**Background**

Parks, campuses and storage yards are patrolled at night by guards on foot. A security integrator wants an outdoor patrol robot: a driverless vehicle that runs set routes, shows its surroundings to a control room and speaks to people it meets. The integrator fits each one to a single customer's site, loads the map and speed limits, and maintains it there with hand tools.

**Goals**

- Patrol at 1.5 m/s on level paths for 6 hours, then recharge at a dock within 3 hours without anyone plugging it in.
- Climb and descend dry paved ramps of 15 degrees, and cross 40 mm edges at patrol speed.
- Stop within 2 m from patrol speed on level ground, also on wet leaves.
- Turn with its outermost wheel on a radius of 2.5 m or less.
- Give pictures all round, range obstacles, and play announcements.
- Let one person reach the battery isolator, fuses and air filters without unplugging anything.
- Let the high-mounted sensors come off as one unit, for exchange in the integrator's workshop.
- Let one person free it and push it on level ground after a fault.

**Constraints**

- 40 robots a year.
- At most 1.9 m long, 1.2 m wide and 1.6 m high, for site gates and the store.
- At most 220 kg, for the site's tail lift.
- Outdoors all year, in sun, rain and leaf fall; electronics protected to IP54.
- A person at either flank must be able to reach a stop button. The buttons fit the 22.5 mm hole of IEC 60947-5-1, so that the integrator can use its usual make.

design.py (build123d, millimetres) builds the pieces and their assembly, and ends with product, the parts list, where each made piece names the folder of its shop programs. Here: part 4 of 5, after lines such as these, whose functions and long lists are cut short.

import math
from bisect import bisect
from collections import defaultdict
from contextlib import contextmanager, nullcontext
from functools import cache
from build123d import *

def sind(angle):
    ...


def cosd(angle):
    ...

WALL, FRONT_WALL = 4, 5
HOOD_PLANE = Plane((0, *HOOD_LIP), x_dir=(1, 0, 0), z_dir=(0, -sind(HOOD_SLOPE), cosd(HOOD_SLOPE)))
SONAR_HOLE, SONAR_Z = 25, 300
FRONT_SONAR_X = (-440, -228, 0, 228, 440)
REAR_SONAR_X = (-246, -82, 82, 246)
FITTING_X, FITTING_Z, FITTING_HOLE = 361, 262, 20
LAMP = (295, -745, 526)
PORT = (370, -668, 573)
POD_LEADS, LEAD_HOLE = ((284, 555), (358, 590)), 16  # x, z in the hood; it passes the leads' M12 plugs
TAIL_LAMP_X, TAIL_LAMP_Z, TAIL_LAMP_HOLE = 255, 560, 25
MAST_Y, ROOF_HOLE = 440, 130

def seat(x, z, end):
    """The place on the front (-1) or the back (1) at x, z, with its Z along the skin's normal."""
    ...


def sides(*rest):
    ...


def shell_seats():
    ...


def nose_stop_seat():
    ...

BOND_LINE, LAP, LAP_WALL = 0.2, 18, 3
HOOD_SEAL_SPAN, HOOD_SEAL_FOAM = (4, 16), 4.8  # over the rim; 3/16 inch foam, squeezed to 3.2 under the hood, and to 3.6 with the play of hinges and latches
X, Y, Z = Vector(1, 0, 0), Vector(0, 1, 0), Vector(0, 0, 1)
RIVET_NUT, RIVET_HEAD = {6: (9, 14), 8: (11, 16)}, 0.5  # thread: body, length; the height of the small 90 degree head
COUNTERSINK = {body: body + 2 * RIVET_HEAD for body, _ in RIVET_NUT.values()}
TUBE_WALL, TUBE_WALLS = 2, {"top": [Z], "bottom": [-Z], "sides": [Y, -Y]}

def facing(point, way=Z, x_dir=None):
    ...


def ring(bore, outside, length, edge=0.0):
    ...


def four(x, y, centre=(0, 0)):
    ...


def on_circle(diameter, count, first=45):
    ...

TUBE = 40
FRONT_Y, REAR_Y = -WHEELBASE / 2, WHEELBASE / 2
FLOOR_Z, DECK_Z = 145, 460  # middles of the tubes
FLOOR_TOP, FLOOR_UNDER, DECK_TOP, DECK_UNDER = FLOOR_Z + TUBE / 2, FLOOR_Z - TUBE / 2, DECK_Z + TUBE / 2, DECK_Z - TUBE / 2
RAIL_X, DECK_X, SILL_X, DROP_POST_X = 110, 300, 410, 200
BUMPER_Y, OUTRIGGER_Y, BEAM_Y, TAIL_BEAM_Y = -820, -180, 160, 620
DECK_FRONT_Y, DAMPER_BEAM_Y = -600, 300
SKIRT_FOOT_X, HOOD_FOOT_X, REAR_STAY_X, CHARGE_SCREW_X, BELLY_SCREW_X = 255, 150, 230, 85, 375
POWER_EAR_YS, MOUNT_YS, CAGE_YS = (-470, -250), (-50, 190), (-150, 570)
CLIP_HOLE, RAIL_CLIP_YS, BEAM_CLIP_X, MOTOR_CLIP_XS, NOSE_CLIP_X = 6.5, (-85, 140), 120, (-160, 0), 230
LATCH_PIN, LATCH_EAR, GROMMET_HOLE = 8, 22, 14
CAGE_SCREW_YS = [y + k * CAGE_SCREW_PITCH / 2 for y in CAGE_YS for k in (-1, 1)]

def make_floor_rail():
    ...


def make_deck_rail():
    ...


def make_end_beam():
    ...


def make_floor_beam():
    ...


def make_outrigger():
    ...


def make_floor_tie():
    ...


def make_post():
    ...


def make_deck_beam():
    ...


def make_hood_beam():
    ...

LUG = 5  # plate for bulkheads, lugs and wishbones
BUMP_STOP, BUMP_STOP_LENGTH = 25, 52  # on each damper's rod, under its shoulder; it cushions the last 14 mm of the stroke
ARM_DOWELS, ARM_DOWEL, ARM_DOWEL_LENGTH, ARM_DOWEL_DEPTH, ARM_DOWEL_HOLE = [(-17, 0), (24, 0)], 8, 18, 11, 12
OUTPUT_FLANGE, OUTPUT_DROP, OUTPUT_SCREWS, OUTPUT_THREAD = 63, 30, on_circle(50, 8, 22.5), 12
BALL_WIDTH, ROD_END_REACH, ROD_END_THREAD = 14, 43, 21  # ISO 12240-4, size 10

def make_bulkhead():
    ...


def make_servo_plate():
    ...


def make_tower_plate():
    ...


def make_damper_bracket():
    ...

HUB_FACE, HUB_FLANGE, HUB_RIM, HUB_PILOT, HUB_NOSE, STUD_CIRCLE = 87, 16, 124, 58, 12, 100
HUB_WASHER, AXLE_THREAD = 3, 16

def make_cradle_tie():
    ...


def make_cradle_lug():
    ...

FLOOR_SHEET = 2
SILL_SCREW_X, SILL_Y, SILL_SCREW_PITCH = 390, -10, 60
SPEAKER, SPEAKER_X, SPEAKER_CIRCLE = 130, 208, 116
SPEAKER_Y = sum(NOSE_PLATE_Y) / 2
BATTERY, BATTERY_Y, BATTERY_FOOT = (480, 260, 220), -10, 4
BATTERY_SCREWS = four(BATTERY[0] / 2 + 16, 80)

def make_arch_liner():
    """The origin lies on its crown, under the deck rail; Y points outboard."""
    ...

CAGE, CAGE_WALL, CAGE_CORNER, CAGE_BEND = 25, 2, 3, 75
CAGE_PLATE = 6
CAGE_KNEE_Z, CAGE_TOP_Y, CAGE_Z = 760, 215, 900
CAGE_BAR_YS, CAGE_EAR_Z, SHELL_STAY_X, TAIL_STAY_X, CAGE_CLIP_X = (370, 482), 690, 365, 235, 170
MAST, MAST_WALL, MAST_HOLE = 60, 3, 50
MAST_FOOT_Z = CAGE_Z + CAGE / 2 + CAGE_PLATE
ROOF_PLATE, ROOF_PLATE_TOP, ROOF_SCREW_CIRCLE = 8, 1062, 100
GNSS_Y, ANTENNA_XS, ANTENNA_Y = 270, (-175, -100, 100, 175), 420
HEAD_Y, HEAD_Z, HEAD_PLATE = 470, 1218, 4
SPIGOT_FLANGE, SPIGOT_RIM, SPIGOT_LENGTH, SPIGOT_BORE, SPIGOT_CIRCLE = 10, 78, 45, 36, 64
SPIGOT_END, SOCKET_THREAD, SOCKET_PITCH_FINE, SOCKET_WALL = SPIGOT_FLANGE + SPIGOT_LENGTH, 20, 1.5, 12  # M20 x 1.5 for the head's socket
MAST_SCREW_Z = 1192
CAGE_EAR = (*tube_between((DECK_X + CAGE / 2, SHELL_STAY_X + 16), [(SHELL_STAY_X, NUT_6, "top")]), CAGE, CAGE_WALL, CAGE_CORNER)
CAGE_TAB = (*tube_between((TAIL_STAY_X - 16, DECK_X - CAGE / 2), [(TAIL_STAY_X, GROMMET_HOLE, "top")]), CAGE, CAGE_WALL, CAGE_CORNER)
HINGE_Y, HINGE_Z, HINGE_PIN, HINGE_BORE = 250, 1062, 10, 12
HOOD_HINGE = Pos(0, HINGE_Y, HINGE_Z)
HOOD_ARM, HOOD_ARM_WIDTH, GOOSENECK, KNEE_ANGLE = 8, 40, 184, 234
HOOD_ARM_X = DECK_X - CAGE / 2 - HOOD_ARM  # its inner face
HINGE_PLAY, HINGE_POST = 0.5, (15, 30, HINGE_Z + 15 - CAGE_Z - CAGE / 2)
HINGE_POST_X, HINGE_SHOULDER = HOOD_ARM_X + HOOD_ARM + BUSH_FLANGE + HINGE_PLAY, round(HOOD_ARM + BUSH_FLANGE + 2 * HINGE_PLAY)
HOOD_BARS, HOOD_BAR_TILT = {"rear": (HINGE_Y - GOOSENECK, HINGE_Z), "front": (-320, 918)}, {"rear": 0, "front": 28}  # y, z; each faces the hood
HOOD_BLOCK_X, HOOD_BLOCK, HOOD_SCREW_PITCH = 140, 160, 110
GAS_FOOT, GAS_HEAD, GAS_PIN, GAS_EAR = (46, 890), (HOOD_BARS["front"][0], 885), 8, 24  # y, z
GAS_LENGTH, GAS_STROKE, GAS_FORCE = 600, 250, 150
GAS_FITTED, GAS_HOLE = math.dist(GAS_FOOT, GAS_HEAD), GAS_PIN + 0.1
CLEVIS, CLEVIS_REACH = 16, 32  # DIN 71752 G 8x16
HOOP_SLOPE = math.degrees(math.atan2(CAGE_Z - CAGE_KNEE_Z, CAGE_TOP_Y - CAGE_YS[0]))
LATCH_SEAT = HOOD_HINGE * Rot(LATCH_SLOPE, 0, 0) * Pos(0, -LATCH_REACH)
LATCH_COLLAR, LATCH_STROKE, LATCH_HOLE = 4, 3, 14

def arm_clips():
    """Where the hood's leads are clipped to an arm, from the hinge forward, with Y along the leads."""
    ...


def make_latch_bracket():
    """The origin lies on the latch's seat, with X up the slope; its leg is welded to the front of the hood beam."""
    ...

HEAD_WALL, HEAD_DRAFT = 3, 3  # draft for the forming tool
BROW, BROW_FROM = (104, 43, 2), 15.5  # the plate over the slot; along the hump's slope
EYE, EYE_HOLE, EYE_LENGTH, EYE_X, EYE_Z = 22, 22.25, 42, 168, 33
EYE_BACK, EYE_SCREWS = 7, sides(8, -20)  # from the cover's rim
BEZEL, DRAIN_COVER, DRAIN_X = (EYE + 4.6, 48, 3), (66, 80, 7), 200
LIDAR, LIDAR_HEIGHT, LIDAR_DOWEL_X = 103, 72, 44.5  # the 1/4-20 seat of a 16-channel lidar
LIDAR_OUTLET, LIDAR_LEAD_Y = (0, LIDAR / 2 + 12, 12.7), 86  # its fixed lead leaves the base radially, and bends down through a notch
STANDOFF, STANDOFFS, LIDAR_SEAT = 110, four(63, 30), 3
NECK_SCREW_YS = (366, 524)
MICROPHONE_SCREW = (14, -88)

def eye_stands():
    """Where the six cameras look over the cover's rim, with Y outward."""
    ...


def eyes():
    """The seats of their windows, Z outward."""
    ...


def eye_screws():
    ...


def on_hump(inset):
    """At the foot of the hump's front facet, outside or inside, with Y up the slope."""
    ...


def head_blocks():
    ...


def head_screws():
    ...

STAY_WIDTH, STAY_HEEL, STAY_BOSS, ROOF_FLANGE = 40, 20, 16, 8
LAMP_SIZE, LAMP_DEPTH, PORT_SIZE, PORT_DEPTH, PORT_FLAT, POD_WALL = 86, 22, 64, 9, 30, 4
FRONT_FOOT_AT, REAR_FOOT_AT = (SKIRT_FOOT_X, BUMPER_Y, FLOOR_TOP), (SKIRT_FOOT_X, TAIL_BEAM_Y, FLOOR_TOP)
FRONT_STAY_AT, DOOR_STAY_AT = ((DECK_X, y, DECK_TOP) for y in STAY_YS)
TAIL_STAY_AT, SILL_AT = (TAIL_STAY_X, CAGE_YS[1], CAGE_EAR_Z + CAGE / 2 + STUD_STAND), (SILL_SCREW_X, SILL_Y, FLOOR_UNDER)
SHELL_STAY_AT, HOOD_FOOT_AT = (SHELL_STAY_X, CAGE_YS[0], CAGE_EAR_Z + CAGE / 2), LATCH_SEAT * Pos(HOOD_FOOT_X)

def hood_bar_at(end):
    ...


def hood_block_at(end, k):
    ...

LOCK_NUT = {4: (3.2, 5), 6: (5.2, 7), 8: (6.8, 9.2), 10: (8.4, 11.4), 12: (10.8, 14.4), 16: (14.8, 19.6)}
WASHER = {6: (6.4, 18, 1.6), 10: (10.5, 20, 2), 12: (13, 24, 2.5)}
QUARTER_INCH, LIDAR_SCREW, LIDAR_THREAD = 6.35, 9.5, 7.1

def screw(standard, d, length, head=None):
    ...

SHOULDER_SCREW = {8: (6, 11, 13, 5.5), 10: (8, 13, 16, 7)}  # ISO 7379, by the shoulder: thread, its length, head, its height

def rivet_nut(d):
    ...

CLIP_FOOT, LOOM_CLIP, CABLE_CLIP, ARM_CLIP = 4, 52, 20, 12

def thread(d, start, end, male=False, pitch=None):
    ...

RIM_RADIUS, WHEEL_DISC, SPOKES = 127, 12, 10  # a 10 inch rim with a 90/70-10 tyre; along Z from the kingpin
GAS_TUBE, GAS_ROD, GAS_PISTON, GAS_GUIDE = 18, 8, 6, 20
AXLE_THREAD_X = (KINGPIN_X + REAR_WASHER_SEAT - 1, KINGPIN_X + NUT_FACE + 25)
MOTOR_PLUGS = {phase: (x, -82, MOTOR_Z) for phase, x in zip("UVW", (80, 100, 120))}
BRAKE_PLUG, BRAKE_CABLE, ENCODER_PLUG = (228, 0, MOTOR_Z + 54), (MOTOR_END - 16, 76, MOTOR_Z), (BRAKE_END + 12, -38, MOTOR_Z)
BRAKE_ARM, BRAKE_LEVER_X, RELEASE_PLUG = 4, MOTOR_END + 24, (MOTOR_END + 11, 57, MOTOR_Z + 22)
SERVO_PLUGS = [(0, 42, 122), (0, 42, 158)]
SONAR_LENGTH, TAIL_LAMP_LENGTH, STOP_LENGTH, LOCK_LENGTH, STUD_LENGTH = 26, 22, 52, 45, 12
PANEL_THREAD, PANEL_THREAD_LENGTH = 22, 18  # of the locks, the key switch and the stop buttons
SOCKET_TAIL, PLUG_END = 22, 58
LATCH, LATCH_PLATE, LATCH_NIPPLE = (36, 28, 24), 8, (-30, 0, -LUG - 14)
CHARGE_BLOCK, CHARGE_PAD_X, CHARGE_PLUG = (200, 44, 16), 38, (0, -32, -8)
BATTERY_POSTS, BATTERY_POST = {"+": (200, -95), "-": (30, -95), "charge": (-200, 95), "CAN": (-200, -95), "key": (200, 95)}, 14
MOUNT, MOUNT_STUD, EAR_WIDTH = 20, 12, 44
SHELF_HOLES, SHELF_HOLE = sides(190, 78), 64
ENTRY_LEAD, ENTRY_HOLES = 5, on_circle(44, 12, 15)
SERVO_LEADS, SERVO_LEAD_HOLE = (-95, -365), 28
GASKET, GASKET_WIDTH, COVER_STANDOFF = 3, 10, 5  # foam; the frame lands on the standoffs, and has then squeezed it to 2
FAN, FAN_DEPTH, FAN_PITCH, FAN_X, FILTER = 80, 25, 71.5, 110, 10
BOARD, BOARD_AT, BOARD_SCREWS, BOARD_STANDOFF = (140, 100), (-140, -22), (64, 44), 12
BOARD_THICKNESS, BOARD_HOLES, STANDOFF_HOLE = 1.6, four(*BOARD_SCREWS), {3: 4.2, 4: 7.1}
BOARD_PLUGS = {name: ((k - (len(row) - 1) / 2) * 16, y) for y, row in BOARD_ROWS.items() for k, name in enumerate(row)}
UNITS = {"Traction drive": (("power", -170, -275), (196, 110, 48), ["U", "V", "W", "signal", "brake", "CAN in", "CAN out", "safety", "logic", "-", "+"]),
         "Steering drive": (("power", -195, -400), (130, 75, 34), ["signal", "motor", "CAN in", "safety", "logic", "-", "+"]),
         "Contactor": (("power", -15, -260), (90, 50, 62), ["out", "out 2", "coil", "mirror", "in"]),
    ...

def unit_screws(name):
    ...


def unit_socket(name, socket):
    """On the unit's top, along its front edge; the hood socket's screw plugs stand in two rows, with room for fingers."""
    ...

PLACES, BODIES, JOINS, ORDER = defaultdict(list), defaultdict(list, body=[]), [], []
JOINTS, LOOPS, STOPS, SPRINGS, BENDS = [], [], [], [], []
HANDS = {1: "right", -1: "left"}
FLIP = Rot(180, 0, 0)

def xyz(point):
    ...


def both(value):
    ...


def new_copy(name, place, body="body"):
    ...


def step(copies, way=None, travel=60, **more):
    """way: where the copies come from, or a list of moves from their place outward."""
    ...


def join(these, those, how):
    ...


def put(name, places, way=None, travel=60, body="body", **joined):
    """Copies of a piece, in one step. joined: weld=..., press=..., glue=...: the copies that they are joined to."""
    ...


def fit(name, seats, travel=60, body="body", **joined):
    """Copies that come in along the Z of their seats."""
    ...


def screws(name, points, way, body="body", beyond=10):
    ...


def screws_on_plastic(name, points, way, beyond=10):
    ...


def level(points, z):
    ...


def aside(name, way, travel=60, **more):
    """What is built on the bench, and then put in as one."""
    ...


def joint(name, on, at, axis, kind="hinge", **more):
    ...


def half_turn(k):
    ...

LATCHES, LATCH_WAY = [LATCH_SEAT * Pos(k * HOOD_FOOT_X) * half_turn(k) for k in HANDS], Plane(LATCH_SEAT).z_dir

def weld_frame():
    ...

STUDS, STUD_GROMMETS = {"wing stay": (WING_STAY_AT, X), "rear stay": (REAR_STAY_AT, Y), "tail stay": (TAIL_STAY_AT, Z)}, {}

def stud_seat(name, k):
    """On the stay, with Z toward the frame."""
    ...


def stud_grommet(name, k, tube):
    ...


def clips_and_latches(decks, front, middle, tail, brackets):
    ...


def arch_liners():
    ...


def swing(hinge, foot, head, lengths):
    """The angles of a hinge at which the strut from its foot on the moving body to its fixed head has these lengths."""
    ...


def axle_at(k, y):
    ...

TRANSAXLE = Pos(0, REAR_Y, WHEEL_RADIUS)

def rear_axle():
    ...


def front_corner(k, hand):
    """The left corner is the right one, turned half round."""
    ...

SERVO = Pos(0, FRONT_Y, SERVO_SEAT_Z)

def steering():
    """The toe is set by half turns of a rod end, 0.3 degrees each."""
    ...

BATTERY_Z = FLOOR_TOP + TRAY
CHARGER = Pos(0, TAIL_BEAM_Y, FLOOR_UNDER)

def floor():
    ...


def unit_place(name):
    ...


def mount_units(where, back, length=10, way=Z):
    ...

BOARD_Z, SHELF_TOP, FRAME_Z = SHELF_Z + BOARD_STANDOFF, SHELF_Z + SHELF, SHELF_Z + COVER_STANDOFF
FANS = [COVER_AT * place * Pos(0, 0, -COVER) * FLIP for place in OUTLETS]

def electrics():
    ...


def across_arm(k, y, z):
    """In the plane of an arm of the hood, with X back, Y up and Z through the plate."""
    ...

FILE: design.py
def cage():
    with aside("cage", Z, 250):
        bars = put("Cage bar", [Pos(0, y, CAGE_Z) for y in CAGE_BAR_YS])
        for k in HANDS:
            hoop = put("Cage hoop", Pos(k * DECK_X), X * k, weld=bars)
            put("Cage foot", [Pos(k * DECK_X, y, DECK_TOP) for y in CAGE_YS], -Z, weld=hoop)
            ear = put("Cage ear", Pos(k * (DECK_X + (CAGE + CAGE_EAR[0]) / 2), CAGE_YS[0], CAGE_EAR_Z) * half_turn(k), X * k, weld=hoop)
            fit("Rivet nut M6", Pos(k * SHELL_STAY_X, *SHELL_STAY_AT[1:]), 20, crimp=ear)
            put("Hinge post", HOOD_HINGE * Pos(k * HINGE_POST_X) * half_turn(k), Z, weld=hoop)
            put("Gas spring lug", across_arm(k, *GAS_FOOT) * Rot(0, 0, HOOP_SLOPE), X * -k, weld=hoop)
            stud_grommet("tail stay", k, put("Cage tab", Pos(k * (DECK_X - (CAGE + CAGE_TAB[0]) / 2), CAGE_YS[1], CAGE_EAR_Z) * half_turn(k), X * -k, weld=hoop))
        seat_plate = put("Mast plate", Pos(0, MAST_Y, MAST_FOOT_Z - CAGE_PLATE), Z, weld=bars)
        mast = put("Mast", Pos(0, MAST_Y, MAST_FOOT_Z), Z, weld=seat_plate)
        put("Roof plate", Pos(0, MAST_Y, ROOF_PLATE_TOP - ROOF_PLATE), Z, 160, weld=mast)
        put("Mast grommet", Pos(0, MAST_Y, MAST_FOOT_Z), -Z, 20, snap=seat_plate)
        fit("Cable clip", [facing((x, CAGE_BAR_YS[1], CAGE_Z - CAGE / 2), -Z, X) for x in both(CAGE_CLIP_X)], 15, snap=bars[1])
        fit("Radio antenna", [Pos(x, ANTENNA_Y, MAST_FOOT_Z) for x in ANTENNA_XS], 20)
        fit("Satellite antenna", Pos(0, GNSS_Y, ROOF_PLATE_TOP), 20)
        mount_units("roof", ROOF_PLATE_TOP, 16, -Z)
        mount_units("mast", MAST_FOOT_Z - CAGE_PLATE, 12)
    for k in HANDS:
        put("Cap screw M8x25", [Pos(k * DECK_X, y, DECK_TOP + CAGE_PLATE) for y in CAGE_SCREW_YS], [Z * 35, X * k * 250])


def battery():
    """It slides in from the side. To change it the hood is opened and the side panels come off: each has one screw under the hood, two under the sill, and a stud."""
    put("Battery", Pos(0, BATTERY_Y, BATTERY_Z), X, 750)
    for k in HANDS:
        for name, z in (("Washer M6", 0), ("Cap screw M6x16", WASHER[6][2])):
            put(name, [Pos(x, BATTERY_Y + y, BATTERY_Z + BATTERY_FOOT + z) for x, y in BATTERY_SCREWS if k * x > 0], [Z * 25, X * k * 300])


def bond(name, k, at, panel, way, inserts=()):
    """A stay on the inside of its panel, with the inserts that its screws go into from below."""
    x, y, z = at
    with aside(f"{HANDS[k]} {name}", way) if inserts else nullcontext():
        piece = put(f"{HANDS[k].title()} {name}", Pos(k * x, y, z), None if inserts else way, glue=panel)
        if inserts:
            fit("Insert M6", [facing((k * x, y + offset, z), -Z) for offset in inserts], 20, press=piece)


def bond_with_stud(name, k, panel, way):
    """A stay whose stud snaps into a grommet as the panel goes on, where no driver would reach a screw."""
    x, y, z = STUDS[name][0]
    with aside(f"{HANDS[k]} {name}", way):
        piece = put(f"{HANDS[k].title()} {name}", Pos(k * x, y, z), glue=panel)
        fit("Insert M6", stud_seat(name, k), 20, press=piece)
        fit("Panel stud", stud_seat(name, k), 20, snap=STUD_GROMMETS[name, k])


SEAT_GAP = Pos(0, 0, 0.1)
LAMPS, PORTS = ([facing(at, -Y, X) for at in sides(*place)] for place in (LAMP, PORT))
FRONT_SONARS, REAR_SONARS = ([seat(x, SONAR_Z, end) * SEAT_GAP for x in xs] for xs, end in ((FRONT_SONAR_X, -1), (REAR_SONAR_X, 1)))
TAIL_LAMPS = [seat(x, z, 1) * SEAT_GAP for x, z in sides(TAIL_LAMP_X, TAIL_LAMP_Z)]
CONTROLS = {name: [place * SEAT_GAP for place in places] for name, places in shell_seats().items()}
NOSE_STOP = nose_stop_seat() * SEAT_GAP


def clip_seats(k):
    """On the inner face of an arm of the hood, with Y along the leads."""
    turn = Pos(0, 0, HOOD_ARM) if k < 0 else Rot(0, 180, 0)
    return [across_arm(k, HINGE_Y, HINGE_Z) * place * turn for place in arm_clips()]


def hood_frame():
    """It is hung on the cage before the shell goes on."""
    blocks = []
    with aside("hood frame", Z, 250):
        bars = put("Hood bar", [hood_bar_at(end) for end in HOOD_BARS], body="hood")
        for k, hand in HANDS.items():
            arm = put("Hood arm", across_arm(k, HINGE_Y, HINGE_Z), X * k, body="hood", weld=bars)
            fit("Hinge bush", HOOD_HINGE * facing(X * k * (HOOD_ARM_X + HOOD_ARM), X * k), 20, "hood", press=arm)
            fit("Arm clip", clip_seats(k), 20, "hood", snap=arm)
            for end in HOOD_BARS:
                place = hood_block_at(end, k)
                holes = [place * Pos(x) * FLIP for x in both(HOOD_SCREW_PITCH / 2)]
                with aside(f"{hand} {end} hood block", Plane(place).z_dir):
                    blocks.append(put(f"{hand.title()} {end} hood block", place, body="hood"))
                    fit("Insert M6", holes, 20, "hood", press=blocks[-1])
                fit("Cap screw M6x12", [hole * Pos(0, 0, CAGE_WALL) for hole in holes], 2 * CAGE, "hood")
    for k in HANDS:
        fit("Hinge screw", HOOD_HINGE * facing(X * k * (HOOD_ARM_X - HINGE_PLAY), X * -k), 35)
    return blocks


def hood(blocks, catches):
    """The key on the left flank frees the latches, and the gas springs lift the hood; behind it are the isolator, the fuses, the inlet filters and the upper screws.
    The gas springs go in with the frame raised, and it is then strapped down, while the hood is bonded to its blocks on spacers in the seams; here all stands shut."""
    freed = {f"{hand} latch": LATCH_STROKE for hand in HANDS.values()}
    joint("hood", "body", HOOD_HINGE.position, -X, after=freed)
    hinge = JOINTS[-1]
    for k, hand in HANDS.items():
        foot, head = (Vector(k * (HOOD_ARM_X + HOOD_ARM / 2), *at) for at in (GAS_FOOT, GAS_HEAD))
        along, piston, cylinder = (head - foot).normalized(), f"{hand} gas spring rod", f"{hand} gas spring"
        parts = [new_copy("Gas spring rod", facing(foot, along, X.cross(along)), piston), new_copy("Gas spring cylinder", facing(head, -along, X.cross(along)), cylinder)]
        step(parts, [Y * -40, X * -k * 100, Y * -900], turn={"at": xyz(foot), "axis": [1, 0, 0], "angle": 8})
        for eye, body in ((foot, "body"), (head, "hood")):
            fit("Clevis screw", facing(eye - X * k * CLEVIS / 2, X * -k), 40, body)
            fit("Lock nut M6", facing(eye + X * k * CLEVIS / 2, X * k), 15, body)
        joint(piston, "body", foot, X)
        joint(cylinder, piston, head, along, "slide", range=[0, round(GAS_LENGTH - GAS_FITTED, 2)], after=freed)
        LOOPS.append({"between": [cylinder, "hood"], "at": xyz(head), "axis": [1, 0, 0]})
        hinge.update(range=[0, *swing(hinge, head, foot, [GAS_LENGTH])], holds_by=parts)
        STOPS.extend({"joint": name, "at": at, "between": parts} for name, at in (("hood", hinge["range"][1]), (cylinder, JOINTS[-1]["range"][1])))
    with aside("hood", LATCH_WAY, 700, aside={jaw: xyz(X * -k * LATCH_STROKE) for k, (jaw, _) in zip(HANDS, catches)}):
        skin_panel = put("Hood", Location(HOOD_PLANE), body="hood", glue=blocks)
        fit("Stop button", NOSE_STOP, 70, "hood")
        fit("Button nut", NOSE_STOP * Pos(0, 0, -WALL - 0.6) * FLIP, 60, "hood")
        for (k, hand), lamp, port, (_, bracket) in zip(HANDS.items(), LAMPS[::-1], PORTS[::-1], catches):
            sole = LATCH_SEAT * Pos(k * HOOD_FOOT_X)
            with aside(f"{hand} hood foot", -LATCH_WAY):
                foot = put(f"{hand.title()} hood foot", sole, body="hood", glue=skin_panel)
                fit("Insert M6", sole * FLIP, 20, "hood", press=foot)
                put("Latch pin", sole, -LATCH_WAY, 20, "hood")
            STOPS.extend({"joint": name, "at": 0, "between": [foot, bracket]} for name in ("hood", f"{hand} gas spring"))
            pod = put(f"{hand.title()} lamp pod", Pos(), -HOOD_PLANE.y_dir, body="hood", glue=skin_panel)
            join(step([new_copy(f"Lamp {part}", lamp, "hood") for part in ("body", "halo", "lens")], -Y)[0], pod, "glue")
            fit("Port camera", port, body="hood", glue=pod)


def bodywork():
    """Sides and rear skirt come off with the shell and the head in place; a tow strap goes round either end beam."""
    from_below = lambda at: screws("Cap screw M6x12", sides(at[0], at[1], at[2] - TUBE_WALL), -Z, beyond=TUBE)
    from_above = lambda *ats: screws_on_plastic("Cap screw M6x35", [p for x, y, z in ats for p in sides(x, y, z + STAY_HEEL)], Z, beyond=250)
    with aside("front skirt", -Y, 450):
        skirt = put("Front skirt", Pos())
        for k, hand in HANDS.items():
            bond("front foot", k, FRONT_FOOT_AT, skirt, Y, (0,))
            bond("front stay", k, FRONT_STAY_AT, skirt, X * -k)
            put(f"{hand.title()} front lap", Pos(), X * -k, glue=skirt)
            fit(f"{hand.title()} corner fitting", seat(k * FITTING_X, FITTING_Z, -1), 20, glue=skirt)
        fit("Sonar", FRONT_SONARS, 40, snap=skirt)
    from_below(FRONT_FOOT_AT)
    with aside("upper shell", Z, 560):
        shell = put("Upper shell", Pos())
        put("Shoulder lap", Pos(), -Z, glue=shell)
        lap = put("Hood lap", Location(HOOD_PLANE), -HOOD_PLANE.z_dir, glue=shell)
        put("Hood seal", Location(HOOD_PLANE), HOOD_PLANE.z_dir, glue=lap)
        for k in HANDS:
            bond("shell stay", k, SHELL_STAY_AT, shell, X * -k)
            bond_with_stud("tail stay", k, shell, -Y)
        put("Roof block", Pos(0, MAST_Y, ROOF_PLATE_TOP), -Z, 100, glue=shell)
        for name, places in CONTROLS.items():
            fit(name, places, 70)
            fit("Button nut", [place * Pos(0, 0, -WALL - 0.6) * FLIP for place in places], 60)
    screws_on_plastic("Cap screw M6x20", [(x, MAST_Y + y, ROOF_PLATE_TOP + ROOF_FLANGE) for x, y in on_circle(ROOF_SCREW_CIRCLE, 4)], Z, beyond=80)
    with aside("rear skirt", Y, 350):
        skirt = put("Rear skirt", Pos())
        for k, hand in HANDS.items():
            bond("rear foot", k, REAR_FOOT_AT, skirt, -Y, (0,))
            bond_with_stud("rear stay", k, skirt, -Y)
            put(f"{hand.title()} rear lap", Pos(), X * -k, glue=skirt)
        fit("Sonar", REAR_SONARS, 40, snap=skirt)
        fit("Tail lamp", TAIL_LAMPS, 40, snap=skirt)
    from_below(REAR_FOOT_AT)
    for k, hand in HANDS.items():
        with aside(f"{hand} side", X * k, 250):
            side = put(f"{hand.title()} side", Pos())
            bond("sill", k, SILL_AT, side, X * -k, both(SILL_SCREW_PITCH / 2))
            bond("door stay", k, DOOR_STAY_AT, side, X * -k)
            bond_with_stud("wing stay", k, side, X * -k)
    screws("Button screw M6x12", level(four(SILL_SCREW_X, SILL_SCREW_PITCH / 2, (0, SILL_Y)), FLOOR_UNDER - FLOOR_SHEET), -Z)
    from_above(FRONT_STAY_AT, DOOR_STAY_AT, SHELL_STAY_AT)


HEAD = Pos(0, HEAD_Y, HEAD_Z)
LIDAR_AT = HEAD * Pos(0, 0, STANDOFF + LIDAR_SEAT)
HEAD_CAMERAS, HEAD_WINDOWS = [HEAD * place for place in eye_stands()], [HEAD * place * SEAT_GAP for place in eyes()]
HEAD_SOCKET = Pos(0, MAST_Y, HEAD_Z - HEAD_PLATE - SPIGOT_END) * FLIP


def head():
    """It is wired and closed on the bench, and has one plug, which is mated as it goes onto the mast. Cameras and lidar stand on its plate, so the cover lifts off without them."""
    under, on_head = HEAD_Z - HEAD_PLATE, lambda points, z: [(x, HEAD_Y + y, z) for x, y in points]
    with aside("head", Z, 200):
        base = put("Head plate", Pos(0, HEAD_Y, under))
        put("Head spigot", Pos(0, MAST_Y, under) * FLIP, -Z)
        screws("Cap screw M5x12", [(x, MAST_Y + y, HEAD_Z) for x, y in on_circle(SPIGOT_CIRCLE, 4, 0)], Z)
        step([new_copy(name, HEAD_SOCKET) for name in ("Head socket", "Head plug")], -Z)
        mount_units("head", under)
        put("Standoff", [Pos(p) for p in on_head(STANDOFFS, HEAD_Z)], Z)
        screws("Button screw M5x12", on_head(STANDOFFS, under), -Z)
        put("Microphone", HEAD * Pos(0, MICROPHONE_SCREW[1]), Z)
        put("Head camera", HEAD_CAMERAS, Z)
        screws("Button screw M3x10", on_head(sides(*MICROPHONE_SCREW) + eye_screws(), under), -Z)
        put("Drain cover", [Pos(k * DRAIN_X, HEAD_Y, under - 0.1) * half_turn(k) for k in HANDS], -Z, glue=base)
        with aside("neck", -Z, 100):
            neck = put("Neck", Pos())
            fit("Insert M4", [Pos(0, y, under) for y in NECK_SCREW_YS], 20, press=neck)
        screws("Button screw M4x12", [(0, y, HEAD_Z) for y in NECK_SCREW_YS], Z)
        with aside("lidar", Z):
            lidar_seat = put("Lidar seat", LIDAR_AT * Pos(0, 0, -LIDAR_SEAT))
            fit("Lidar dowel", [LIDAR_AT * Pos(x, 0, -LIDAR_SEAT) for x in both(LIDAR_DOWEL_X)], 20, press=lidar_seat)
            step([new_copy(f"Lidar {part}", LIDAR_AT, "lidar" if part == "rotor" else "body") for part in ("base", "window", "cap", "rotor")], Z)
            fit("Lidar screw", LIDAR_AT * Pos(0, 0, -LIDAR_SEAT) * FLIP, 20)
            fit("Lidar seal", LIDAR_AT, 80, glue=lidar_seat)
        screws("Button screw M5x12", on_head(STANDOFFS, LIDAR_AT.position.Z), Z)
        with aside("head cover", Z, 200):
            cover = put("Head cover", HEAD)
            for n, place in enumerate(head_blocks(), 1):
                with aside(f"head block {n}", -Z):
                    holder = put("Head block", HEAD * place, glue=cover)
                    fit("Insert M4", HEAD * place * FLIP, 20, press=holder)
            fit("Camera window", HEAD_WINDOWS, 20, glue=cover)
            fit("Camera bezel", HEAD_WINDOWS[2::3], 20, glue=cover)
            fit("Brow plate", HEAD * on_hump(0) * Pos(0, BROW_FROM + BROW[1] / 2, BOND_LINE), 20, glue=cover)
            fit("Slot membrane", HEAD * on_hump(HEAD_WALL) * Pos(0, BROW_FROM) * FLIP * SEAT_GAP, 20, glue=cover)
            put("Lidar cowl", HEAD, Z, glue=cover)
        screws("Button screw M4x12", on_head(head_screws(), under), -Z)
    screws("Button screw M6x12", [(0, MAST_Y - MAST / 2, MAST_SCREW_Z)], -Y)
    joint("lidar", "body", LIDAR_AT.position, Z)


def wheels():
    for k, hand in HANDS.items():
        for end, y in (("front", FRONT_Y), ("rear", REAR_Y)):
            axle, wheel = axle_at(k, y), f"{hand} {end} wheel"
            step([new_copy(name, axle, wheel) for name in ("Wheel", "Tyre")], X * k, 120)
            for name, z in (("Washer M10", 0), ("Wheel nut", WASHER[10][2])):
                fit(name, [axle * Pos(u, v, HUB_FACE + WHEEL_DISC + z) for u, v in on_circle(STUD_CIRCLE, 4)], 25, wheel)


def assemble():
    top_deck = weld_frame()
    arch_liners()
    rear_axle()
    for k, hand in HANDS.items():
        front_corner(k, hand)
    steering()
    floor()
    catches = clips_and_latches(*top_deck)
    electrics()
    cage()
    battery()
    blocks = hood_frame()
    bodywork()
    hood(blocks, catches)
    head()
    wheels()


def placed(name, piece):
    return [place * piece for place in PLACES[name]]


# ---------------------------------------------------------------- wiring
OVER_UNITS, IN_BOX, IN_HEAD, GAP_Y = 625, 612, HEAD_Z + 68, -160
LOOM_X, UNDER_BEAMS = DECK_X - TUBE / 2 - CLIP_FOOT - LOOM_CLIP / 2, DECK_UNDER - CLIP_FOOT - LOOM_CLIP / 2  # through the loom clips
OFF_TUBE = CLIP_FOOT + CABLE_CLIP / 2  # through the cable clips
LOOM_END_Y, RISER_Y = 195, 365
LANES, FREE_ENTRIES = defaultdict(int), {k: list(ENTRY_HOLES) for k in HANDS}


def laid(body, d, corners):
    """Straight runs, bent round at each corner."""
    points = [Vector(*c) for c in corners]
    runs = [b - a for a, b in zip(points, points[1:])]
    through = [(points[0], runs[0])]
    for k, (before, after) in enumerate(zip(runs, runs[1:]), 1):
        room = min(before.length * (0.9 if k == 1 else 0.48), after.length * (0.9 if k == len(runs) - 1 else 0.48))
        reach = min(max(5 * d, 25) * math.tan(math.radians(before.get_angle(after)) / 2) + 5, room)
        through += [(points[k] - before.normalized() * reach, before), (points[k] + after.normalized() * reach, after)]
    return [[body, xyz(at), xyz(way.normalized())] for at, way in [*through, (points[-1], runs[-1])]]


def cable(d, colour, *corners, moving=(), on_hood=()):
    """A lead on the body. After a free loop it may go on: moving, by (point, direction) on the cradle, or on_hood, by corners."""
    onward = laid("hood", d, on_hood) if on_hood else [["cradle", xyz((TRANSAXLE * Pos(at)).position), xyz(way)] for at, way in moving]
    return {"d": d, "finish": f"{colour} rubber", "through": laid("body", d, corners) + onward}


def socket(name, plug):
    if name == "Board":
        return Vector(*BOARD_AT, BOARD_Z + BOARD_THICKNESS) + BOARD_PLUGS[plug]
    if name == "Battery":
        return Vector(0, BATTERY_Y, BATTERY_Z + BATTERY[2] + BATTERY_POST) + BATTERY_POSTS[plug]
    return (unit_place(name) * Pos(unit_socket(name, plug))).position


def lane(bundle):
    """The next free place in a bundle of leads."""
    LANES[bundle] += 1
    r, angle = 4 * math.sqrt(LANES[bundle] - 0.5), 137.5 * LANES[bundle]
    return Vector(r * cosd(angle), r * sind(angle), 0.6 * r * sind(angle + 50))


def rise(point, z):
    return [point, Vector(point.X, point.Y, z)]


def hop(d, colour, start, end, z):
    """The battery's leads first go forward, from under the box."""
    z, first = z + lane(z).Z, socket(*start)
    way = [*rise(first, UNDER_BEAMS + 35), *rise(Vector(first.X, GAP_Y - 10, UNDER_BEAMS + 35), z)] if start[0] == "Battery" else rise(first, z)
    return cable(d, colour, *way, *rise(socket(*end), z)[::-1])


def under_beam(k):
    return [(k * BEAM_CLIP_X, 235, UNDER_BEAMS), (k * BEAM_CLIP_X, RISER_Y, UNDER_BEAMS)]


def in_gap(k):
    """From a deck rail up between the power plate and the box."""
    return [(k * LOOM_X, GAP_Y, DECK_Z), (k * LOOM_X, GAP_Y, OVER_UNITS + 20)]


def from_box(name, plug, by):
    """From a socket down through a hole of its own in a cable entry, and on to the "gap" before the shelf or to the "rear"."""
    k = -1 if name in ("Board", "Navigation computer") and plug != "IMU" else 1
    shift, hole = lane(k), Vector(SHELF_HOLES[k > 0]) + FREE_ENTRIES[k].pop()
    onward = {"gap": [(k * LOOM_X, -20, DECK_Z), *in_gap(k)], "rear": under_beam(k), None: []}[by]
    return [*rise(socket(name, plug), IN_BOX + shift.Z), hole + Z * (IN_BOX + shift.Z), hole + Z * (DECK_Z - 8 + shift.Z), *(shift + p for p in onward)]


def along_rail(name, plug, k, *onward):
    """From a socket on the power plate back through the clips on a deck rail."""
    shift = lane(k) * 0.7
    return [*rise(socket(name, plug), OVER_UNITS + 20 + shift.Z), *(shift + p for p in [*in_gap(k)[::-1], (k * LOOM_X, LOOM_END_Y, DECK_Z), *onward])]


def behind(place, depth, clear=40):
    """Up to the back of a lamp, sensor or button."""
    return [(place * Pos(0, 0, -depth - z)).position for z in (clear, 0)]


def up_the_mast(way, aside_by):
    """To the head's plug, with a hanging loop that lets the head be lifted clear."""
    x, y, plug = way[-1].X, way[-1].Y, (HEAD_SOCKET * Pos(aside_by, 0, PLUG_END)).position
    return cable(ENTRY_LEAD, "blue", *way, (x, y, 820), (x / 2, MAST_Y, 820), (x / 2, MAST_Y, 720), (plug.X, plug.Y, 720), plug)


def head_leads():
    inlets = [(HEAD_SOCKET * Pos(x, 0, -SOCKET_TAIL)).position for x in (-5, 0, 5)]
    ends = [*zip(inlets, (("Head switch", "LAN"), ("Head switch", "supply"), ("Lidar interface", "supply"))), (socket("Lidar interface", "LAN"), ("Head switch", "lidar")),
            ((HEAD * Pos(0, MICROPHONE_SCREW[1], 40)).position, ("Head switch", "microphone"))]
    leads = [cable(4, "blue", *rise(start, IN_HEAD + 3 * n - 6), *rise(socket(*end), IN_HEAD + 3 * n - 6)[::-1]) for n, (start, end) in enumerate(ends)]
    for n, place in enumerate(HEAD_CAMERAS, 1):
        back, clear = ((place * Pos(0, -EYE_BACK - EYE_LENGTH - more, EYE_Z)).position for more in (0, 30))
        leads.append(cable(4, "blue", back, clear, (math.copysign(95, back.X), (HEAD_Y + clear.Y) / 2, IN_HEAD - 10), *rise(socket("Head switch", f"camera {n}"), IN_HEAD - 10)[::-1]))
    outlet = (LIDAR_AT * Pos(LIDAR_OUTLET)).position
    bend = Vector(0, HEAD_Y + LIDAR_LEAD_Y, outlet.Z)
    return leads + [cable(6.5, "black", outlet, *rise(bend, IN_HEAD + 12), *rise(socket("Lidar interface", "lidar"), IN_HEAD + 12)[::-1])]


def under_cage(k, aside_by=0):
    """Up from the damper beam and through the clip on the rear cage bar."""
    x, z = k * CAGE_CLIP_X + aside_by, CAGE_Z - CAGE / 2 - OFF_TUBE
    return [(k * BEAM_CLIP_X, RISER_Y, 740), (x, CAGE_BAR_YS[1] - 60, z), (x, CAGE_BAR_YS[1] + 50, z)]


def down_the_nose(k, aside_by):
    """Over the hood beam and down through the clip on its front."""
    return [(k * NOSE_CLIP_X + aside_by, DECK_FRONT_Y - TUBE / 2 - OFF_TUBE, z) for z in (OVER_UNITS, 390)]


def over_hinge(k, plug, aside_by, *onward, lift=0):
    """From the hood socket out along the hinge, where a free length takes up the turn, and through the clips on an arm."""
    start = socket("Hood socket", plug)
    clips = [(place * Pos(aside_by, y, CLIP_FOOT + ARM_CLIP / 2 + lift)).position for place in clip_seats(k) for y in (-20, 20)]
    past_rear, past_front = ((k * (HOOD_ARM_X - inboard - lift), y - 5, z - CAGE - 8 + aside_by) for (y, z), inboard in zip(HOOD_BARS.values(), (10, 25)))
    low = start.Z - 70 + 2 * aside_by
    return cable(4, "grey", *rise(start, low), (k * 110, start.Y + 50, low), on_hood=[*clips[:4], past_rear, *clips[4:], past_front, *onward])

def harness():
    power = [(8, "red", ("Battery", "+"), ("Main fuse", "in")), (8, "red", ("Main fuse", "out"), ("Isolator", "in")), (8, "red", ("Isolator", "out"), ("Contactor", "in")),
             (8, "red", ("Contactor", "out"), ("Traction drive", "+")), (5, "red", ("Contactor", "out 2"), ("Steering fuse", "in")), (5, "red", ("Steering fuse", "out"), ("Steering drive", "+")),
             (8, "black", ("Battery", "-"), ("Minus bar", "battery")),
             (8, "black", ("Minus bar", "traction"), ("Traction drive", "-")), (5, "black", ("Minus bar", "steering"), ("Steering drive", "-")),
             *((4, colour, (source, volts), (f"Converter {volts}", pole)) for volts in ("24", "12") for colour, source, pole in (("red", "Isolator", "+"), ("black", "Minus bar", "-"))),
             (5, "grey", ("Converter 24", "relay"), ("Safety relay", "supply")), (5, "grey", ("Converter 24", "amplifier"), ("Amplifier", "supply")),
             *((d, colour, (source, drive), (f"{drive.title()} drive", plug)) for drive in ("traction", "steering") for d, colour, source, plug in ((5, "grey", "Converter 24", "logic"), (6, "yellow", "Safety relay", "safety"))),
             *((4, "yellow", ("Safety relay", plug), ("Contactor", plug)) for plug in ("coil", "mirror")), (5, "violet", ("Traction drive", "CAN out"), ("Steering drive", "CAN in"))]
    data = [(("Navigation computer", "LAN"), ("Ethernet switch", "navigation")), (("Video computer", "LAN"), ("Ethernet switch", "video")), (("Router", "LAN"), ("Ethernet switch", "router")),
            (("Navigation computer", "CAN"), ("Board", "CAN navigation"))]
    leads = [hop(*row, OVER_UNITS) for row in power] + [hop(5, "blue", *row, IN_BOX) for row in data]
    supplies = {"board": "Board", "navigation": "Navigation computer", "video": "Video computer", "switch": "Ethernet switch", "router": "Router"}
    for start, end in [*(((name, "supply"), ("Converter 12", plug)) for plug, name in supplies.items()), (("Board", "CAN drives"), ("Traction drive", "CAN in")), (("Board", "watch"), ("Safety relay", "watch")), (("Video computer", "line"), ("Amplifier", "line"))]:
        way = from_box(*start, "gap")
        leads.append(cable(ENTRY_LEAD, "grey", *way, *rise(socket(*end), way[-1].Z)[::-1]))
    way = from_box("Board", "CAN battery", None)
    leads.append(cable(ENTRY_LEAD, "violet", *way, *rise(socket("Battery", "CAN"), way[-1].Z)[::-1]))
    for hand, fan in zip(("left", "right"), FANS):
        leads.append(cable(3, "black", *rise(socket("Board", f"{hand} fan"), IN_BOX), *[(fan * Pos(FAN / 2 - 2, 12, FAN_DEPTH + z)).position for z in (90, 0)]))

    beam_y, slack = DAMPER_BEAM_Y - TUBE / 2 - OFF_TUBE, lambda plug: [(Vector(plug) + (0, -70, -20), Y), (plug, Y)]
    for (phase, plug), (u, v) in zip(MOTOR_PLUGS.items(), on_circle(9.4, 3)):
        turn = (-LOOM_X + u, beam_y + u, DECK_Z + v)
        leads.append(cable(8, "orange", *along_rail("Traction drive", phase, -1)[:-1], turn, (plug[0], *turn[1:]), (plug[0], turn[1], 345), moving=slack(plug)))
    leads += [cable(5, "grey", *along_rail("Traction drive", "signal", 1), (255, 250, UNDER_BEAMS), (255, 250, 330), moving=slack(ENCODER_PLUG)),
              cable(5, "yellow", *along_rail("Traction drive", "brake", 1), (262, 260, UNDER_BEAMS + 10), (262, 345, UNDER_BEAMS + 10), moving=[(Vector(BRAKE_PLUG) + (0, -30, 90), Y), (BRAKE_PLUG, -Z)]),
              cable(5, "yellow", *along_rail("Safety relay", "release", 1), (250, 260, UNDER_BEAMS + 10), (250, 345, UNDER_BEAMS + 10), moving=[(Vector(RELEASE_PLUG) + (0, -30, 110), Y), (RELEASE_PLUG, -Z)])]
    for plug, at, d, aside_by in zip(("motor", "signal"), SERVO_PLUGS, (10, 6), (3.5, -5.5)):
        end, (x, y) = (SERVO * Pos(at)).position, SERVO_LEADS
        leads.append(cable(d, "orange", *rise(socket("Steering drive", plug), OVER_UNITS), *[(x + aside_by, y, z) for z in (OVER_UNITS, end.Z)], end + Y * 80, end))
    plug = (CHARGER * Pos(CHARGE_PLUG)).position
    for colour, aside_by in (("red", 3), ("black", -3)):
        way = [*rise(socket("Battery", "charge"), UNDER_BEAMS + 25), under_beam(-1)[0], (-BEAM_CLIP_X, 562, UNDER_BEAMS), (0, 562, 260), (0, 562, plug.Z), plug]
        leads.append(cable(5, colour, *(X * aside_by + p for p in way)))
    (key_switch,), (release,), (lock,) = (CONTROLS[name] for name in ("Key switch", "Brake release", "Hood lock"))
    for way, aside_by in (([*rise(socket("Battery", "key"), UNDER_BEAMS + 25), *under_beam(1)], -5), (along_rail("Safety relay", "reset", 1, *under_beam(1)), 0)):
        leads.append(cable(4, "violet", *way, *under_cage(1, aside_by), *behind(key_switch * Pos(aside_by + 2.5), STOP_LENGTH, 60)))
    way = behind(release, LOCK_LENGTH, 90)[::-1]
    leads.append(cable(5, "black", *way, (way[-1].X, REAR_Y + BRAKE_CABLE[1], 470), moving=[(Vector(BRAKE_CABLE) + (-90, 0, 35), (0.6, 0, -0.8)), (BRAKE_CABLE, X)]))
    past_tail = lambda k: (k * BEAM_CLIP_X, TAIL_BEAM_Y + 52, UNDER_BEAMS)
    for (k, hand), tail, button, number in zip(list(HANDS.items())[::-1], TAIL_LAMPS, CONTROLS["Stop button"], (1, 2)):
        leads.append(cable(4, "grey", *rise(socket("Amplifier", hand), OVER_UNITS), *down_the_nose(k, 5), (k * SPEAKER_X, SPEAKER_Y, 280), (k * SPEAKER_X, SPEAKER_Y, FLOOR_UNDER + 66)))
        leads.append(cable(5, "yellow", *along_rail("Safety relay", f"stop {number}", k, *under_beam(k)), *under_cage(k, 5), *behind(button, STOP_LENGTH, 40)))
        for what, source, (x, z), y, aside_by in (("lamp", "Board", POD_LEADS[0], LAMP[1] + LAMP_DEPTH, -2.2), ("camera", "Ethernet switch", POD_LEADS[1], PORT[1] + PORT_DEPTH, 2.2)):
            way = from_box(source, f"{hand} {what}", "rear")
            leads.append(cable(ENTRY_LEAD, "grey", *way, (way[-1].X, way[-1].Y, 740), *rise(socket("Hood socket", f"{hand} {what} in"), 860)[::-1]))
            leads.append(over_hinge(k, f"{hand} {what} out", aside_by, (k * x, -560, z + 90), (k * x, -590, z), (k * x, y, z)))
        end = (tail * Pos(k * (TAIL_LAMP_HOLE / 2 - 1.5), 0, -16)).position
        leads.append(cable(ENTRY_LEAD, "grey", *from_box("Board", f"{hand} tail lamp", "rear"), (k * BEAM_CLIP_X, 560, UNDER_BEAMS), past_tail(k), (*past_tail(k)[:2], end.Z), end))
        nipple = (LATCHES[k < 0] * Pos(LATCH_NIPPLE)).position
        leads.append(cable(5, "black", nipple, *rise(Vector(k * 40, nipple.Y, nipple.Z), OVER_UNITS + 50 + 3 * k), *behind(lock * Pos(3 * k), LOCK_LENGTH, 70)))
    for plug, by, onward, sonars in (("front sonars", "gap", [*down_the_nose(-1, -5), (-NOSE_CLIP_X, -740, SONAR_Z + 40)], FRONT_SONARS), ("rear sonars", "rear", [past_tail(-1), (-170, past_tail(-1)[1], SONAR_Z)], REAR_SONARS)):
        leads.append(cable(ENTRY_LEAD, "grey", *from_box("Board", plug, by), *onward, *behind(sonars[0], SONAR_LENGTH, 25)))
        leads += [cable(4, "grey", *behind(a, SONAR_LENGTH, 25)[::-1], *behind(b, SONAR_LENGTH, 25)) for a, b in zip(sonars, sonars[1:])]
    for start, (x, y, z) in [*((("Router", f"antenna {n}"), (x, ANTENNA_Y, MAST_FOOT_Z)) for n, x in enumerate(ANTENNA_XS, 1)), (("Navigation computer", "GNSS"), (0, GNSS_Y, ROOF_PLATE_TOP))]:
        way = from_box(*start, "rear")
        leads.append(cable(ENTRY_LEAD, "black", *way, (way[-1].X, way[-1].Y, 720), (x, y, 830), (x, y, z - STUD_LENGTH)))
    way, sensor = from_box("Navigation computer", "IMU", "rear"), rise(socket("Inertial sensor", "data"), MAST_FOOT_Z + 70)
    leads.append(cable(ENTRY_LEAD, "blue", *way, (way[-1].X, way[-1].Y, 720), *((sensor[0].X, CAGE_BAR_YS[0] - 35, z) for z in (830, sensor[1].Z)), *sensor[::-1]))
    way = along_rail("Safety relay", "stop 3", 1, *under_beam(1))
    leads.append(cable(4, "yellow", *way, (way[-1].X, way[-1].Y, 740), *rise(socket("Hood socket", "stop in"), 860)[::-1]))
    leads.append(over_hinge(1, "stop out", 0, (70, -560, 760), *behind(NOSE_STOP, STOP_LENGTH), lift=3.5))
    return leads + [up_the_mast(from_box("Ethernet switch", "head", "rear"), -3), up_the_mast(along_rail("Converter 12", "head", 1, *under_beam(1)), 3), *head_leads()]


# ---------------------------------------------------------------- what is made, and what is bought
WHITE, BLACK_STEEL, BARE = "#f2f2f4 plastic", "#26282b paint", "aluminium"
STAYS = ["front foot", "front stay", "door stay", "wing stay", "sill", "rear foot", "rear stay", "shell stay", "tail stay", "hood foot", "rear hood block", "front hood block", "front lap", "rear lap"]
MADE = {("ASA", WHITE): ["Front skirt", "Rear skirt", "Right side", "Left side", "Upper shell", "Hood", "Neck", "Head cover", "Head block", "Right lamp pod", "Left lamp pod", "Right corner fitting", "Left corner fitting",
                         "Roof block", "Hood lap", "Shoulder lap", "Brow plate", "Camera bezel", "Drain cover", "Lidar cowl", *(f"{hand} {name}" for name in STAYS for hand in ("Right", "Left"))],
        ("ABS", "black plastic"): ["Arch liner"],
        ("mild steel S235", BLACK_STEEL): ["Floor rail", "Deck rail", "End beam", "Floor beam", "Outrigger", "Floor tie", "Post", "Deck beam", "Hood beam", "Latch bracket", "Bulkhead", "Servo plate", "Tower plate", "Damper bracket", "Cradle lug",
                                           "Wishbone arm", "Wishbone web", "Wishbone tube", "Cradle arm", "Cradle tie", "Cradle tube", "Axle pad"],
        ("mild steel S235", "zinc steel"): ["Right steering arm", "Left steering arm", "U-bolt", "Hub washer"],
        ("steel C45", "zinc steel"): ["Knuckle", "Front hub", "Rear hub", "Centre arm", "Tie rod", "Hub spacer"],
        ("alloy steel 42CrMo4", "blackened steel"): ["Kingpin"],
        ("stainless steel 420", "stainless steel"): ["Long sleeve", "Short sleeve", "Cradle sleeve"],
        ("phosphor bronze", "bronze"): ["Kingpin bush"],
        ("spring steel", "#c0281e paint"): ["Front spring"],
        ("spring steel", "#d8a81e paint"): ["Rear spring"],
        ("aluminium 5052-H32", BARE): ["Belly plate", "Nose plate", "Battery tray", "Power plate", "Shelf", "Box cover", "Box frame"],
        ("aluminium 6061-T6", BARE): ["Upright", "Cage bar", "Cage ear", "Cage tab", "Cage foot", "Mast plate", "Mast", "Roof plate", "Hinge post", "Gas spring lug", "Hood arm", "Hood bar", "Lidar seat", "Head spigot"],
        ("aluminium 6061-T4", BARE): ["Cage hoop"],
        ("aluminium 6061-T6", "#f2f2f4 paint"): ["Head plate"],
        ("FR4", "green plastic"): ["Controller board"]}
SCREW_KINDS = {"Cap": "ISO4762", "Button": "ISO7380"}
STANDARD = {**{f"Lock nut M{d}": f"ISO10511 M{d}" for d in LOCK_NUT}, "Thin nut M10": "ISO4035 M10", "Wheel nut": "DIN1587 M10", "Washer M10": "ISO7089 M10", "Washer M12": "ISO7089 M12",
            "Insert M4": "INSERT M4x8", "Insert M6": "INSERT M6x12", "Cover standoff": f"STANDOFF M4x{COVER_STANDOFF}", "Clinch nut M6": "CLINCH M6", "Board standoff": f"STANDOFF M3x{BOARD_STANDOFF}", "Lidar dowel": "ISO2338 4x8", "Arm dowel": f"ISO2338 {ARM_DOWEL}x{ARM_DOWEL_LENGTH}",
            **{f"{side} ring {number}": f"BEARING {number}" for side in ("Inner", "Outer") for number in (6204, 6205)}}
UNIT_KINDS = {"Traction drive": ("brushless drive 48 V, 25 A, 60 A peak, CAN, with precharge, 24 V logic supply, two-channel STO, monitored stop ramp and brake output", 1000),
              "Steering drive": ("servo drive 48 V, 12 A, 25 A peak, CAN terminated with 120 ohm, with precharge, 24 V logic supply and two-channel STO", 450), "Contactor": ("contactor 48 V 100 A with mirror contact, coil 24 V 6 W", 480),
              "Isolator": ("battery isolator 48 V 100 A with two 10 A fused outlets", 350), "Main fuse": ("fuse holder with 80 A 58 V fuse", 120), "Minus bar": ("covered bus bar 150 A, five studs", 160),
              "Steering fuse": ("fuse holder with 25 A 58 V fuse", 50), "Hood socket": ("sealed junction block with five pairs of M12 sockets", 220),
              "Safety relay": ("two-channel safety relay 24 V 3 W with monitored reset, feedback loop and contacts delayed by 2 s", 420), "Converter 24": ("DC converter 48 to 24 V 240 W with fused outlets", 450),
              "Converter 12": ("DC converter 48 to 12 V 300 W with fused outlets", 750),
              "Amplifier": ("audio amplifier 24 V 2 x 50 W", 300), "Navigation computer": ("fanless computer 12 V 45 W with satellite receiver, and CAN terminated with 120 ohm", 1900), "Video computer": ("fanless video computer and recorder 12 V 45 W", 1900),
              "Ethernet switch": ("Ethernet switch 12 V 12 W, 6 ports with PoE", 400), "Router": ("mobile and Wi-Fi router 12 V 8 W", 300), "Inertial sensor": ("inertial sensor 5 V 0.5 W", 60),
              "Head switch": ("Ethernet switch 12 V 28 W, 9 ports with PoE", 280), "Lidar interface": ("interface box of the lidar 12 V, fused", 90)}


def bought(kind, grams, finish, material=None, *threads):
    return {"bought": kind, "grams": grams, "finish": finish, **({"material": material} if material else {}), **({"threads": list(threads)} if threads else {})}


def upward(d, points, depth, z=0):
    return [thread(d, (x, y, z), (x, y, z + depth)) for x, y in points]


def all_pieces():
    axle, servo = "transaxle gearbox 30:1 with differential, 48 V 1 kW brushless motor, 24 V 6 N m brake with cable release and release switch (2 NC), and encoder", "steering servo 48 V 400 W with flange-output planetary reducer 50:1 and absolute encoder"
    lidar, lamp, coilover, rod_end, wheel = "16-channel lidar with its spin motor, 12 V 8 W", "LED lamp with halo 12 V 6 W", f"coil-over damper 240 mm, stroke 48, with polyurethane bump stop {BUMP_STOP}x{BUMP_STOP_LENGTH}, 90 Shore A", "rod end ISO 12240-4 M10", "alloy wheel with 90/70-10 tyre"
    latch, gas_spring = "push-to-close pin latch with sprung jaw and cable release", f"gas spring {GAS_ROD}/{GAS_TUBE}, {GAS_FORCE} N, {GAS_LENGTH} long, stroke {GAS_STROKE}, with clevis ends"
    connector = "hybrid plug and socket M20x1.5, Ethernet and 12 V 10 A, IP67"
    shaft_end = thread(AXLE_THREAD, *((x, 0, 0) for x in AXLE_THREAD_X), True)
    tapped = {name: {"threads": upward(10, on_circle(STUD_CIRCLE, 4), -HUB_FLANGE, HUB_FACE)} for name in ("Front hub", "Rear hub")}
    stud, barrel = thread(8, (0, 0, 0), (0, 0, -STUD_LENGTH), True), thread(PANEL_THREAD, (0, 0, 0), (0, 0, -PANEL_THREAD_LENGTH), True, 1)
    return {**{name: {"folder": name.lower().replace(" ", "_").replace("-", "_"), "material": material, "finish": finish, **tapped.get(name, {})} for (material, finish), names in MADE.items() for name in names},
            **{name: {"bought": f"{SCREW_KINDS[name.split()[0]]} {name.split()[-1]}"} for name in PLACES if " screw M" in name},
            **{name: {"bought": kind} for name, kind in STANDARD.items()},
            **{name: bought(kind + ", IP65" * (UNITS[name][0][0] != "shelf"), grams, "#4a4f55 paint", None, *upward(4, unit_screws(name), 10)) for name, (kind, grams) in UNIT_KINDS.items()},
            **{f"Rivet nut M{d}": bought(f"rivet nut M{d}, small countersunk head {COUNTERSINK[body]:g}x{RIVET_HEAD}", d - 2, "zinc steel", "steel", *upward(d, [(0, 0)], -length)) for d, (body, length) in RIVET_NUT.items()},
            "Transaxle case": bought(axle, 5200, "aluminium"), "Motor stator": bought(axle, 4200, "black paint"), "Motor brake": bought(axle, 1500, "zinc steel"), "Release switch": bought(axle, 30, "black plastic"), "Motor encoder": bought(axle, 150, "black plastic"),
            "Half shaft": bought(axle, 1880, "steel", None, shaft_end), "Differential": bought(axle, 2100, "steel"), "Countershaft": bought(axle, 700, "steel"), "Motor rotor": bought(axle, 2400, "steel"),
            "Steering reducer": bought(servo, 1900, "zinc steel"), "Steering stator": bought(servo, 1100, "black paint"),
            "Steering output": bought(servo, 1400, "steel", None, *upward(6, OUTPUT_SCREWS, OUTPUT_THREAD, -OUTPUT_DROP)), "Steering rotor": bought(servo, 380, "steel"),
            "Damper body": bought(coilover, 380, "black paint", None, thread(30, (0, 0, 28), (0, 0, 70), True, 1.5)), "Damper rod": bought(coilover, 220, "chrome"), "Bump stop": bought(coilover, 26, "black rubber", "TPE"),
            "Spring collar": bought("spring collar M30x1.5", 27, "aluminium", None, thread(30, (0, 0, 0), (0, 0, -8), pitch=1.5)),
            "Rod end": bought(rod_end, 55, "zinc steel", None, thread(10, (ROD_END_REACH, 0, 0), (ROD_END_REACH - ROD_END_THREAD, 0, 0))), "Rod ball": bought(rod_end, 17, "chrome"),
            "Wheel": bought(wheel, 1750, "#3a3c40 paint", "aluminium"), "Tyre": bought(wheel, 2000, "black rubber", "rubber"), "Hub cap": bought("rubber hub cap 47 mm", 20, "black rubber", "rubber NBR"),
            "Pivot bush": bought("flanged plain bush 16x18x12", 2, "#d8c690 plastic", "acetal (POM)"), "Cradle bush": bought("flanged plain bush 18x20x12", 2, "#d8c690 plastic", "acetal (POM)"),
            "Washer M6": bought("large washer 6.4x18x1.6", 3, "zinc steel"), "Thrust washer": bought("hardened thrust washer LS 1226", 9, "steel"), "Shaft seal": bought("shaft seal 30x52x7", 15, "black rubber", "rubber NBR"),
            "Axle key": bought("parallel key DIN 6885 8x7x40", 17, "steel"), "Axle washer": bought("heavy washer DIN 7349 17x40x6, 300 HV", 48, "zinc steel"), "Seal runner": bought("hardened inner ring IR 25x30x17, ground without lead", 28, "steel"),
            "Battery": bought("LiFePO4 battery 48 V 50 Ah, sealed to IP67, with protection, thermistors, CAN, key input and a fused charge port", 27000, "#2f4d7a paint"),
            "Charge block": bought("charging contact 60 V 20 A", 200, "black plastic", None, *upward(6, sides(CHARGE_SCREW_X, 0), -13)), "Charge pad": bought("charging contact 60 V 20 A", 45, "copper"),
            "Loudspeaker": bought("weatherproof loudspeaker 8 ohm 50 W, 92 dB", 750, "black plastic", None, *upward(4, on_circle(SPEAKER_CIRCLE, 4), 10)),
            "Fan": bought("fan 80 mm 12 V 2 W with guard", 95, "black plastic"), **{name: bought("louvred air filter 80 mm, IP54, with a front that clips off between its screws", grams, "black plastic") for name, grams in (("Air filter", 20), ("Filter front", 15))},
            "Loom clip": {**bought(f"push-in cable clip {LOOM_CLIP} mm", 3, "black plastic", "PA6"), "flexible": True}, "Cable clip": {**bought(f"push-in cable clip {CABLE_CLIP} mm", 1, "black plastic", "PA6"), "flexible": True},
            **{f"{name} grommet": bought(f"cable grommet for a {hole} mm hole", hole // 4, "black rubber", "rubber EPDM") for name, hole in (("Mast", MAST_HOLE), ("Lead", SERVO_LEAD_HOLE))},
            "Arm clip": {**bought(f"push-in cable clip {ARM_CLIP} mm for an {HOOD_ARM} mm plate", 1, "black plastic", "PA6"), "flexible": True},
            "Loom grommet": bought(f"slit cable grommet for {len(ENTRY_HOLES)} leads of {ENTRY_LEAD} mm, in a {SHELF_HOLE} mm hole", 25, "black rubber", "rubber EPDM"),
            "Circlip": {**bought("circlip DIN 472 52x2", 8, "blackened steel", "spring steel"), "flexible": True}, "Lidar seal": bought("self-adhesive foam ring 102x124x6", 4, "black rubber", "foam"),
            "Hood seal": bought(f"self-adhesive foam strip {HOOD_SEAL_FOAM} mm, cut to length", 20, "black rubber", "foam"), "Box gasket": bought(f"self-adhesive foam strip {GASKET_WIDTH}x{GASKET}, cut to length", 8, "black rubber", "foam"),
            "Panel stud": bought("ball stud 8 mm, M6", 10, "stainless steel", None, thread(6, (0, 0, 0), (0, 0, -10), True)), "Stud grommet": bought("grommet 8x14 for a 2 mm wall", 1, "black rubber", "rubber EPDM"),
            "Hood latch": bought(latch, 110, "zinc steel", None, *upward(6, [(0, y) for y in both(LATCH_EAR)], -LATCH_PLATE, -LUG)), "Latch jaw": bought(latch, 4, "stainless steel"),
            "Latch pin": bought("latch pin 8 mm, M6", 12, "stainless steel", None, thread(6, (0, 0, 0), (0, 0, 10), True)),
            "Gas spring cylinder": bought(gas_spring, 210, "black paint"), "Gas spring rod": bought(gas_spring, 150, "chrome"), "Hinge bush": bought("flanged plain bush 10x12x8", 1, "#d8c690 plastic", "acetal (POM)"),
            **{name: bought(f"shoulder screw ISO 7379 {d}x{length}, M{SHOULDER_SCREW[d][0]}", 2 * d, "stainless steel", None, thread(SHOULDER_SCREW[d][0], (0, 0, -length), (0, 0, -length - SHOULDER_SCREW[d][1]), True))
               for name, d, length in (("Hinge screw", HINGE_PIN, HINGE_SHOULDER), ("Clevis screw", GAS_PIN, CLEVIS))},
            "Hood lock": bought("key lock 22 mm with flats, that pulls two release cables", 110, "chrome", None, barrel), "Brake release": bought("key lock 22 mm with flats, that pulls and holds a release cable", 110, "chrome", None, barrel),
            "Key switch": bought("key switch 22 mm with flats, off, on and sprung reset, key free at off and on, 48 V 1 A, IP65, with plug", 55, "chrome", None, barrel),
            "Head socket": bought(connector, 45, "chrome", None, thread(SOCKET_THREAD, (0, 0, 0), (0, 0, -SOCKET_WALL), True, SOCKET_PITCH_FINE)), "Head plug": bought(connector, 70, "chrome"),
            "Rubber mount": bought("vibration mount 25x20 M6", 30, "black rubber", None, thread(6, (0, 0, 0), (0, 0, -MOUNT_STUD), True), *upward(6, [(0, 0)], -9, MOUNT)),
            "Radio antenna": bought("radio antenna, M8 stud", 40, "black plastic", None, stud), "Satellite antenna": bought("satellite antenna, M8 stud", 150, "white plastic", None, stud),
            "Standoff": bought(f"hexagon standoff M5x{STANDOFF}", 14, "aluminium", None, *upward(5, [(0, 0)], STANDOFF)),
            "Lidar base": bought(lidar, 330, "#8d9096 paint", None, thread(QUARTER_INCH, (0, 0, 0), (0, 0, LIDAR_THREAD), pitch=1.27)), "Lidar window": bought(lidar, 45, "#14161a plastic"),
            "Lidar cap": bought(lidar, 130, "#8d9096 paint"), "Lidar rotor": bought(lidar, 325, "black plastic"),
            "Lidar screw": bought("button head screw 1/4-20 x 3/8", 5, "stainless steel", None, thread(QUARTER_INCH, (0, 0, 0), (0, 0, -LIDAR_SCREW), True, 1.27)),
            "Lamp body": bought(lamp, 160, "#55585e paint"), "Lamp halo": bought(lamp, 15, "#dfe4ff plastic"), "Lamp lens": bought(lamp, 30, "clear"),
            "Port camera": bought("flush camera 2 MP, PoE 48 V 3 W", 70, "#17181c plastic"), "Head camera": bought("bullet camera 5 MP with foot, 2.8 mm lens, PoE 48 V 3 W", 60, "#17181c plastic", None, *upward(3, EYE_SCREWS, 8)),
            "Camera window": bought("flanged camera window 22 mm, smoked", 2, "#24262b plastic", "acrylic"), "Slot membrane": bought("self-adhesive acoustic vent membrane, IP64", 1, "#3a3c40 plastic", "fabric"),
            "Sonar": bought("ultrasonic sensor 12 V 0.3 W, LIN bus, in a snap-in rubber sleeve", 25, "#2b2d31 plastic", "rubber EPDM"), "Tail lamp": bought("LED tail lamp 12 V 2 W in a snap-in rubber sleeve", 60, "#b01818 plastic", "rubber EPDM"),
            "Stop button": bought("push-pull emergency stop button 22 mm, 2 NC, 24 V, with plug", 60, "#d01818 plastic", None, barrel),
            "Button nut": bought("ring nut M22x1", 5, "black plastic", None, thread(PANEL_THREAD, (0, 0, 0), (0, 0, 5), pitch=1)),
            "Microphone": bought("weatherproof network microphone, PoE 48 V 1 W", 35, "black plastic", None, *upward(3, sides(MICROPHONE_SCREW[0], 0), 10))}


if __name__ == "__main__":
    assemble()
    assembly = Compound(children=[
        *placed("Floor beam", make_floor_beam()),  # Floor beam
        *placed("Floor rail", make_floor_rail()),  # Floor rail
        *placed("Floor tie", make_floor_tie()),  # Floor tie
        *placed("End beam", make_end_beam()),  # End beam
        *placed("Bulkhead", make_bulkhead()),  # Bulkhead
        *placed("Servo plate", make_servo_plate()),  # Servo plate
        *placed("Outrigger", make_outrigger()),  # Outrigger
        *placed("Post", make_post()),  # Post
        *placed("Tower plate", make_tower_plate()),  # Tower plate
        *placed("Damper bracket", make_damper_bracket()),  # Damper bracket
        *placed("Cradle lug", make_cradle_lug()),  # Cradle lug
        *placed("Deck rail", make_deck_rail()),  # Deck rail
        *placed("Rivet nut M6", rivet_nut(6)),  # Rivet nut M6
        *placed("Hood beam", make_hood_beam()),  # Hood beam
        *placed("Latch bracket", make_latch_bracket()),  # Latch bracket
        *placed("Deck beam", make_deck_beam()),  # Deck beam
        *placed("Rivet nut M8", rivet_nut(8)),  # Rivet nut M8
        *placed("Arch liner", make_arch_liner()),  # Arch liner
        *placed("Washer M6", ring(*WASHER[6])),  # Washer M6
        *placed("Button screw M6x16", screw("ISO7380", 6, 16)),  # Button screw M6x16
        *placed("Cradle tie", make_cradle_tie()),  # Cradle tie
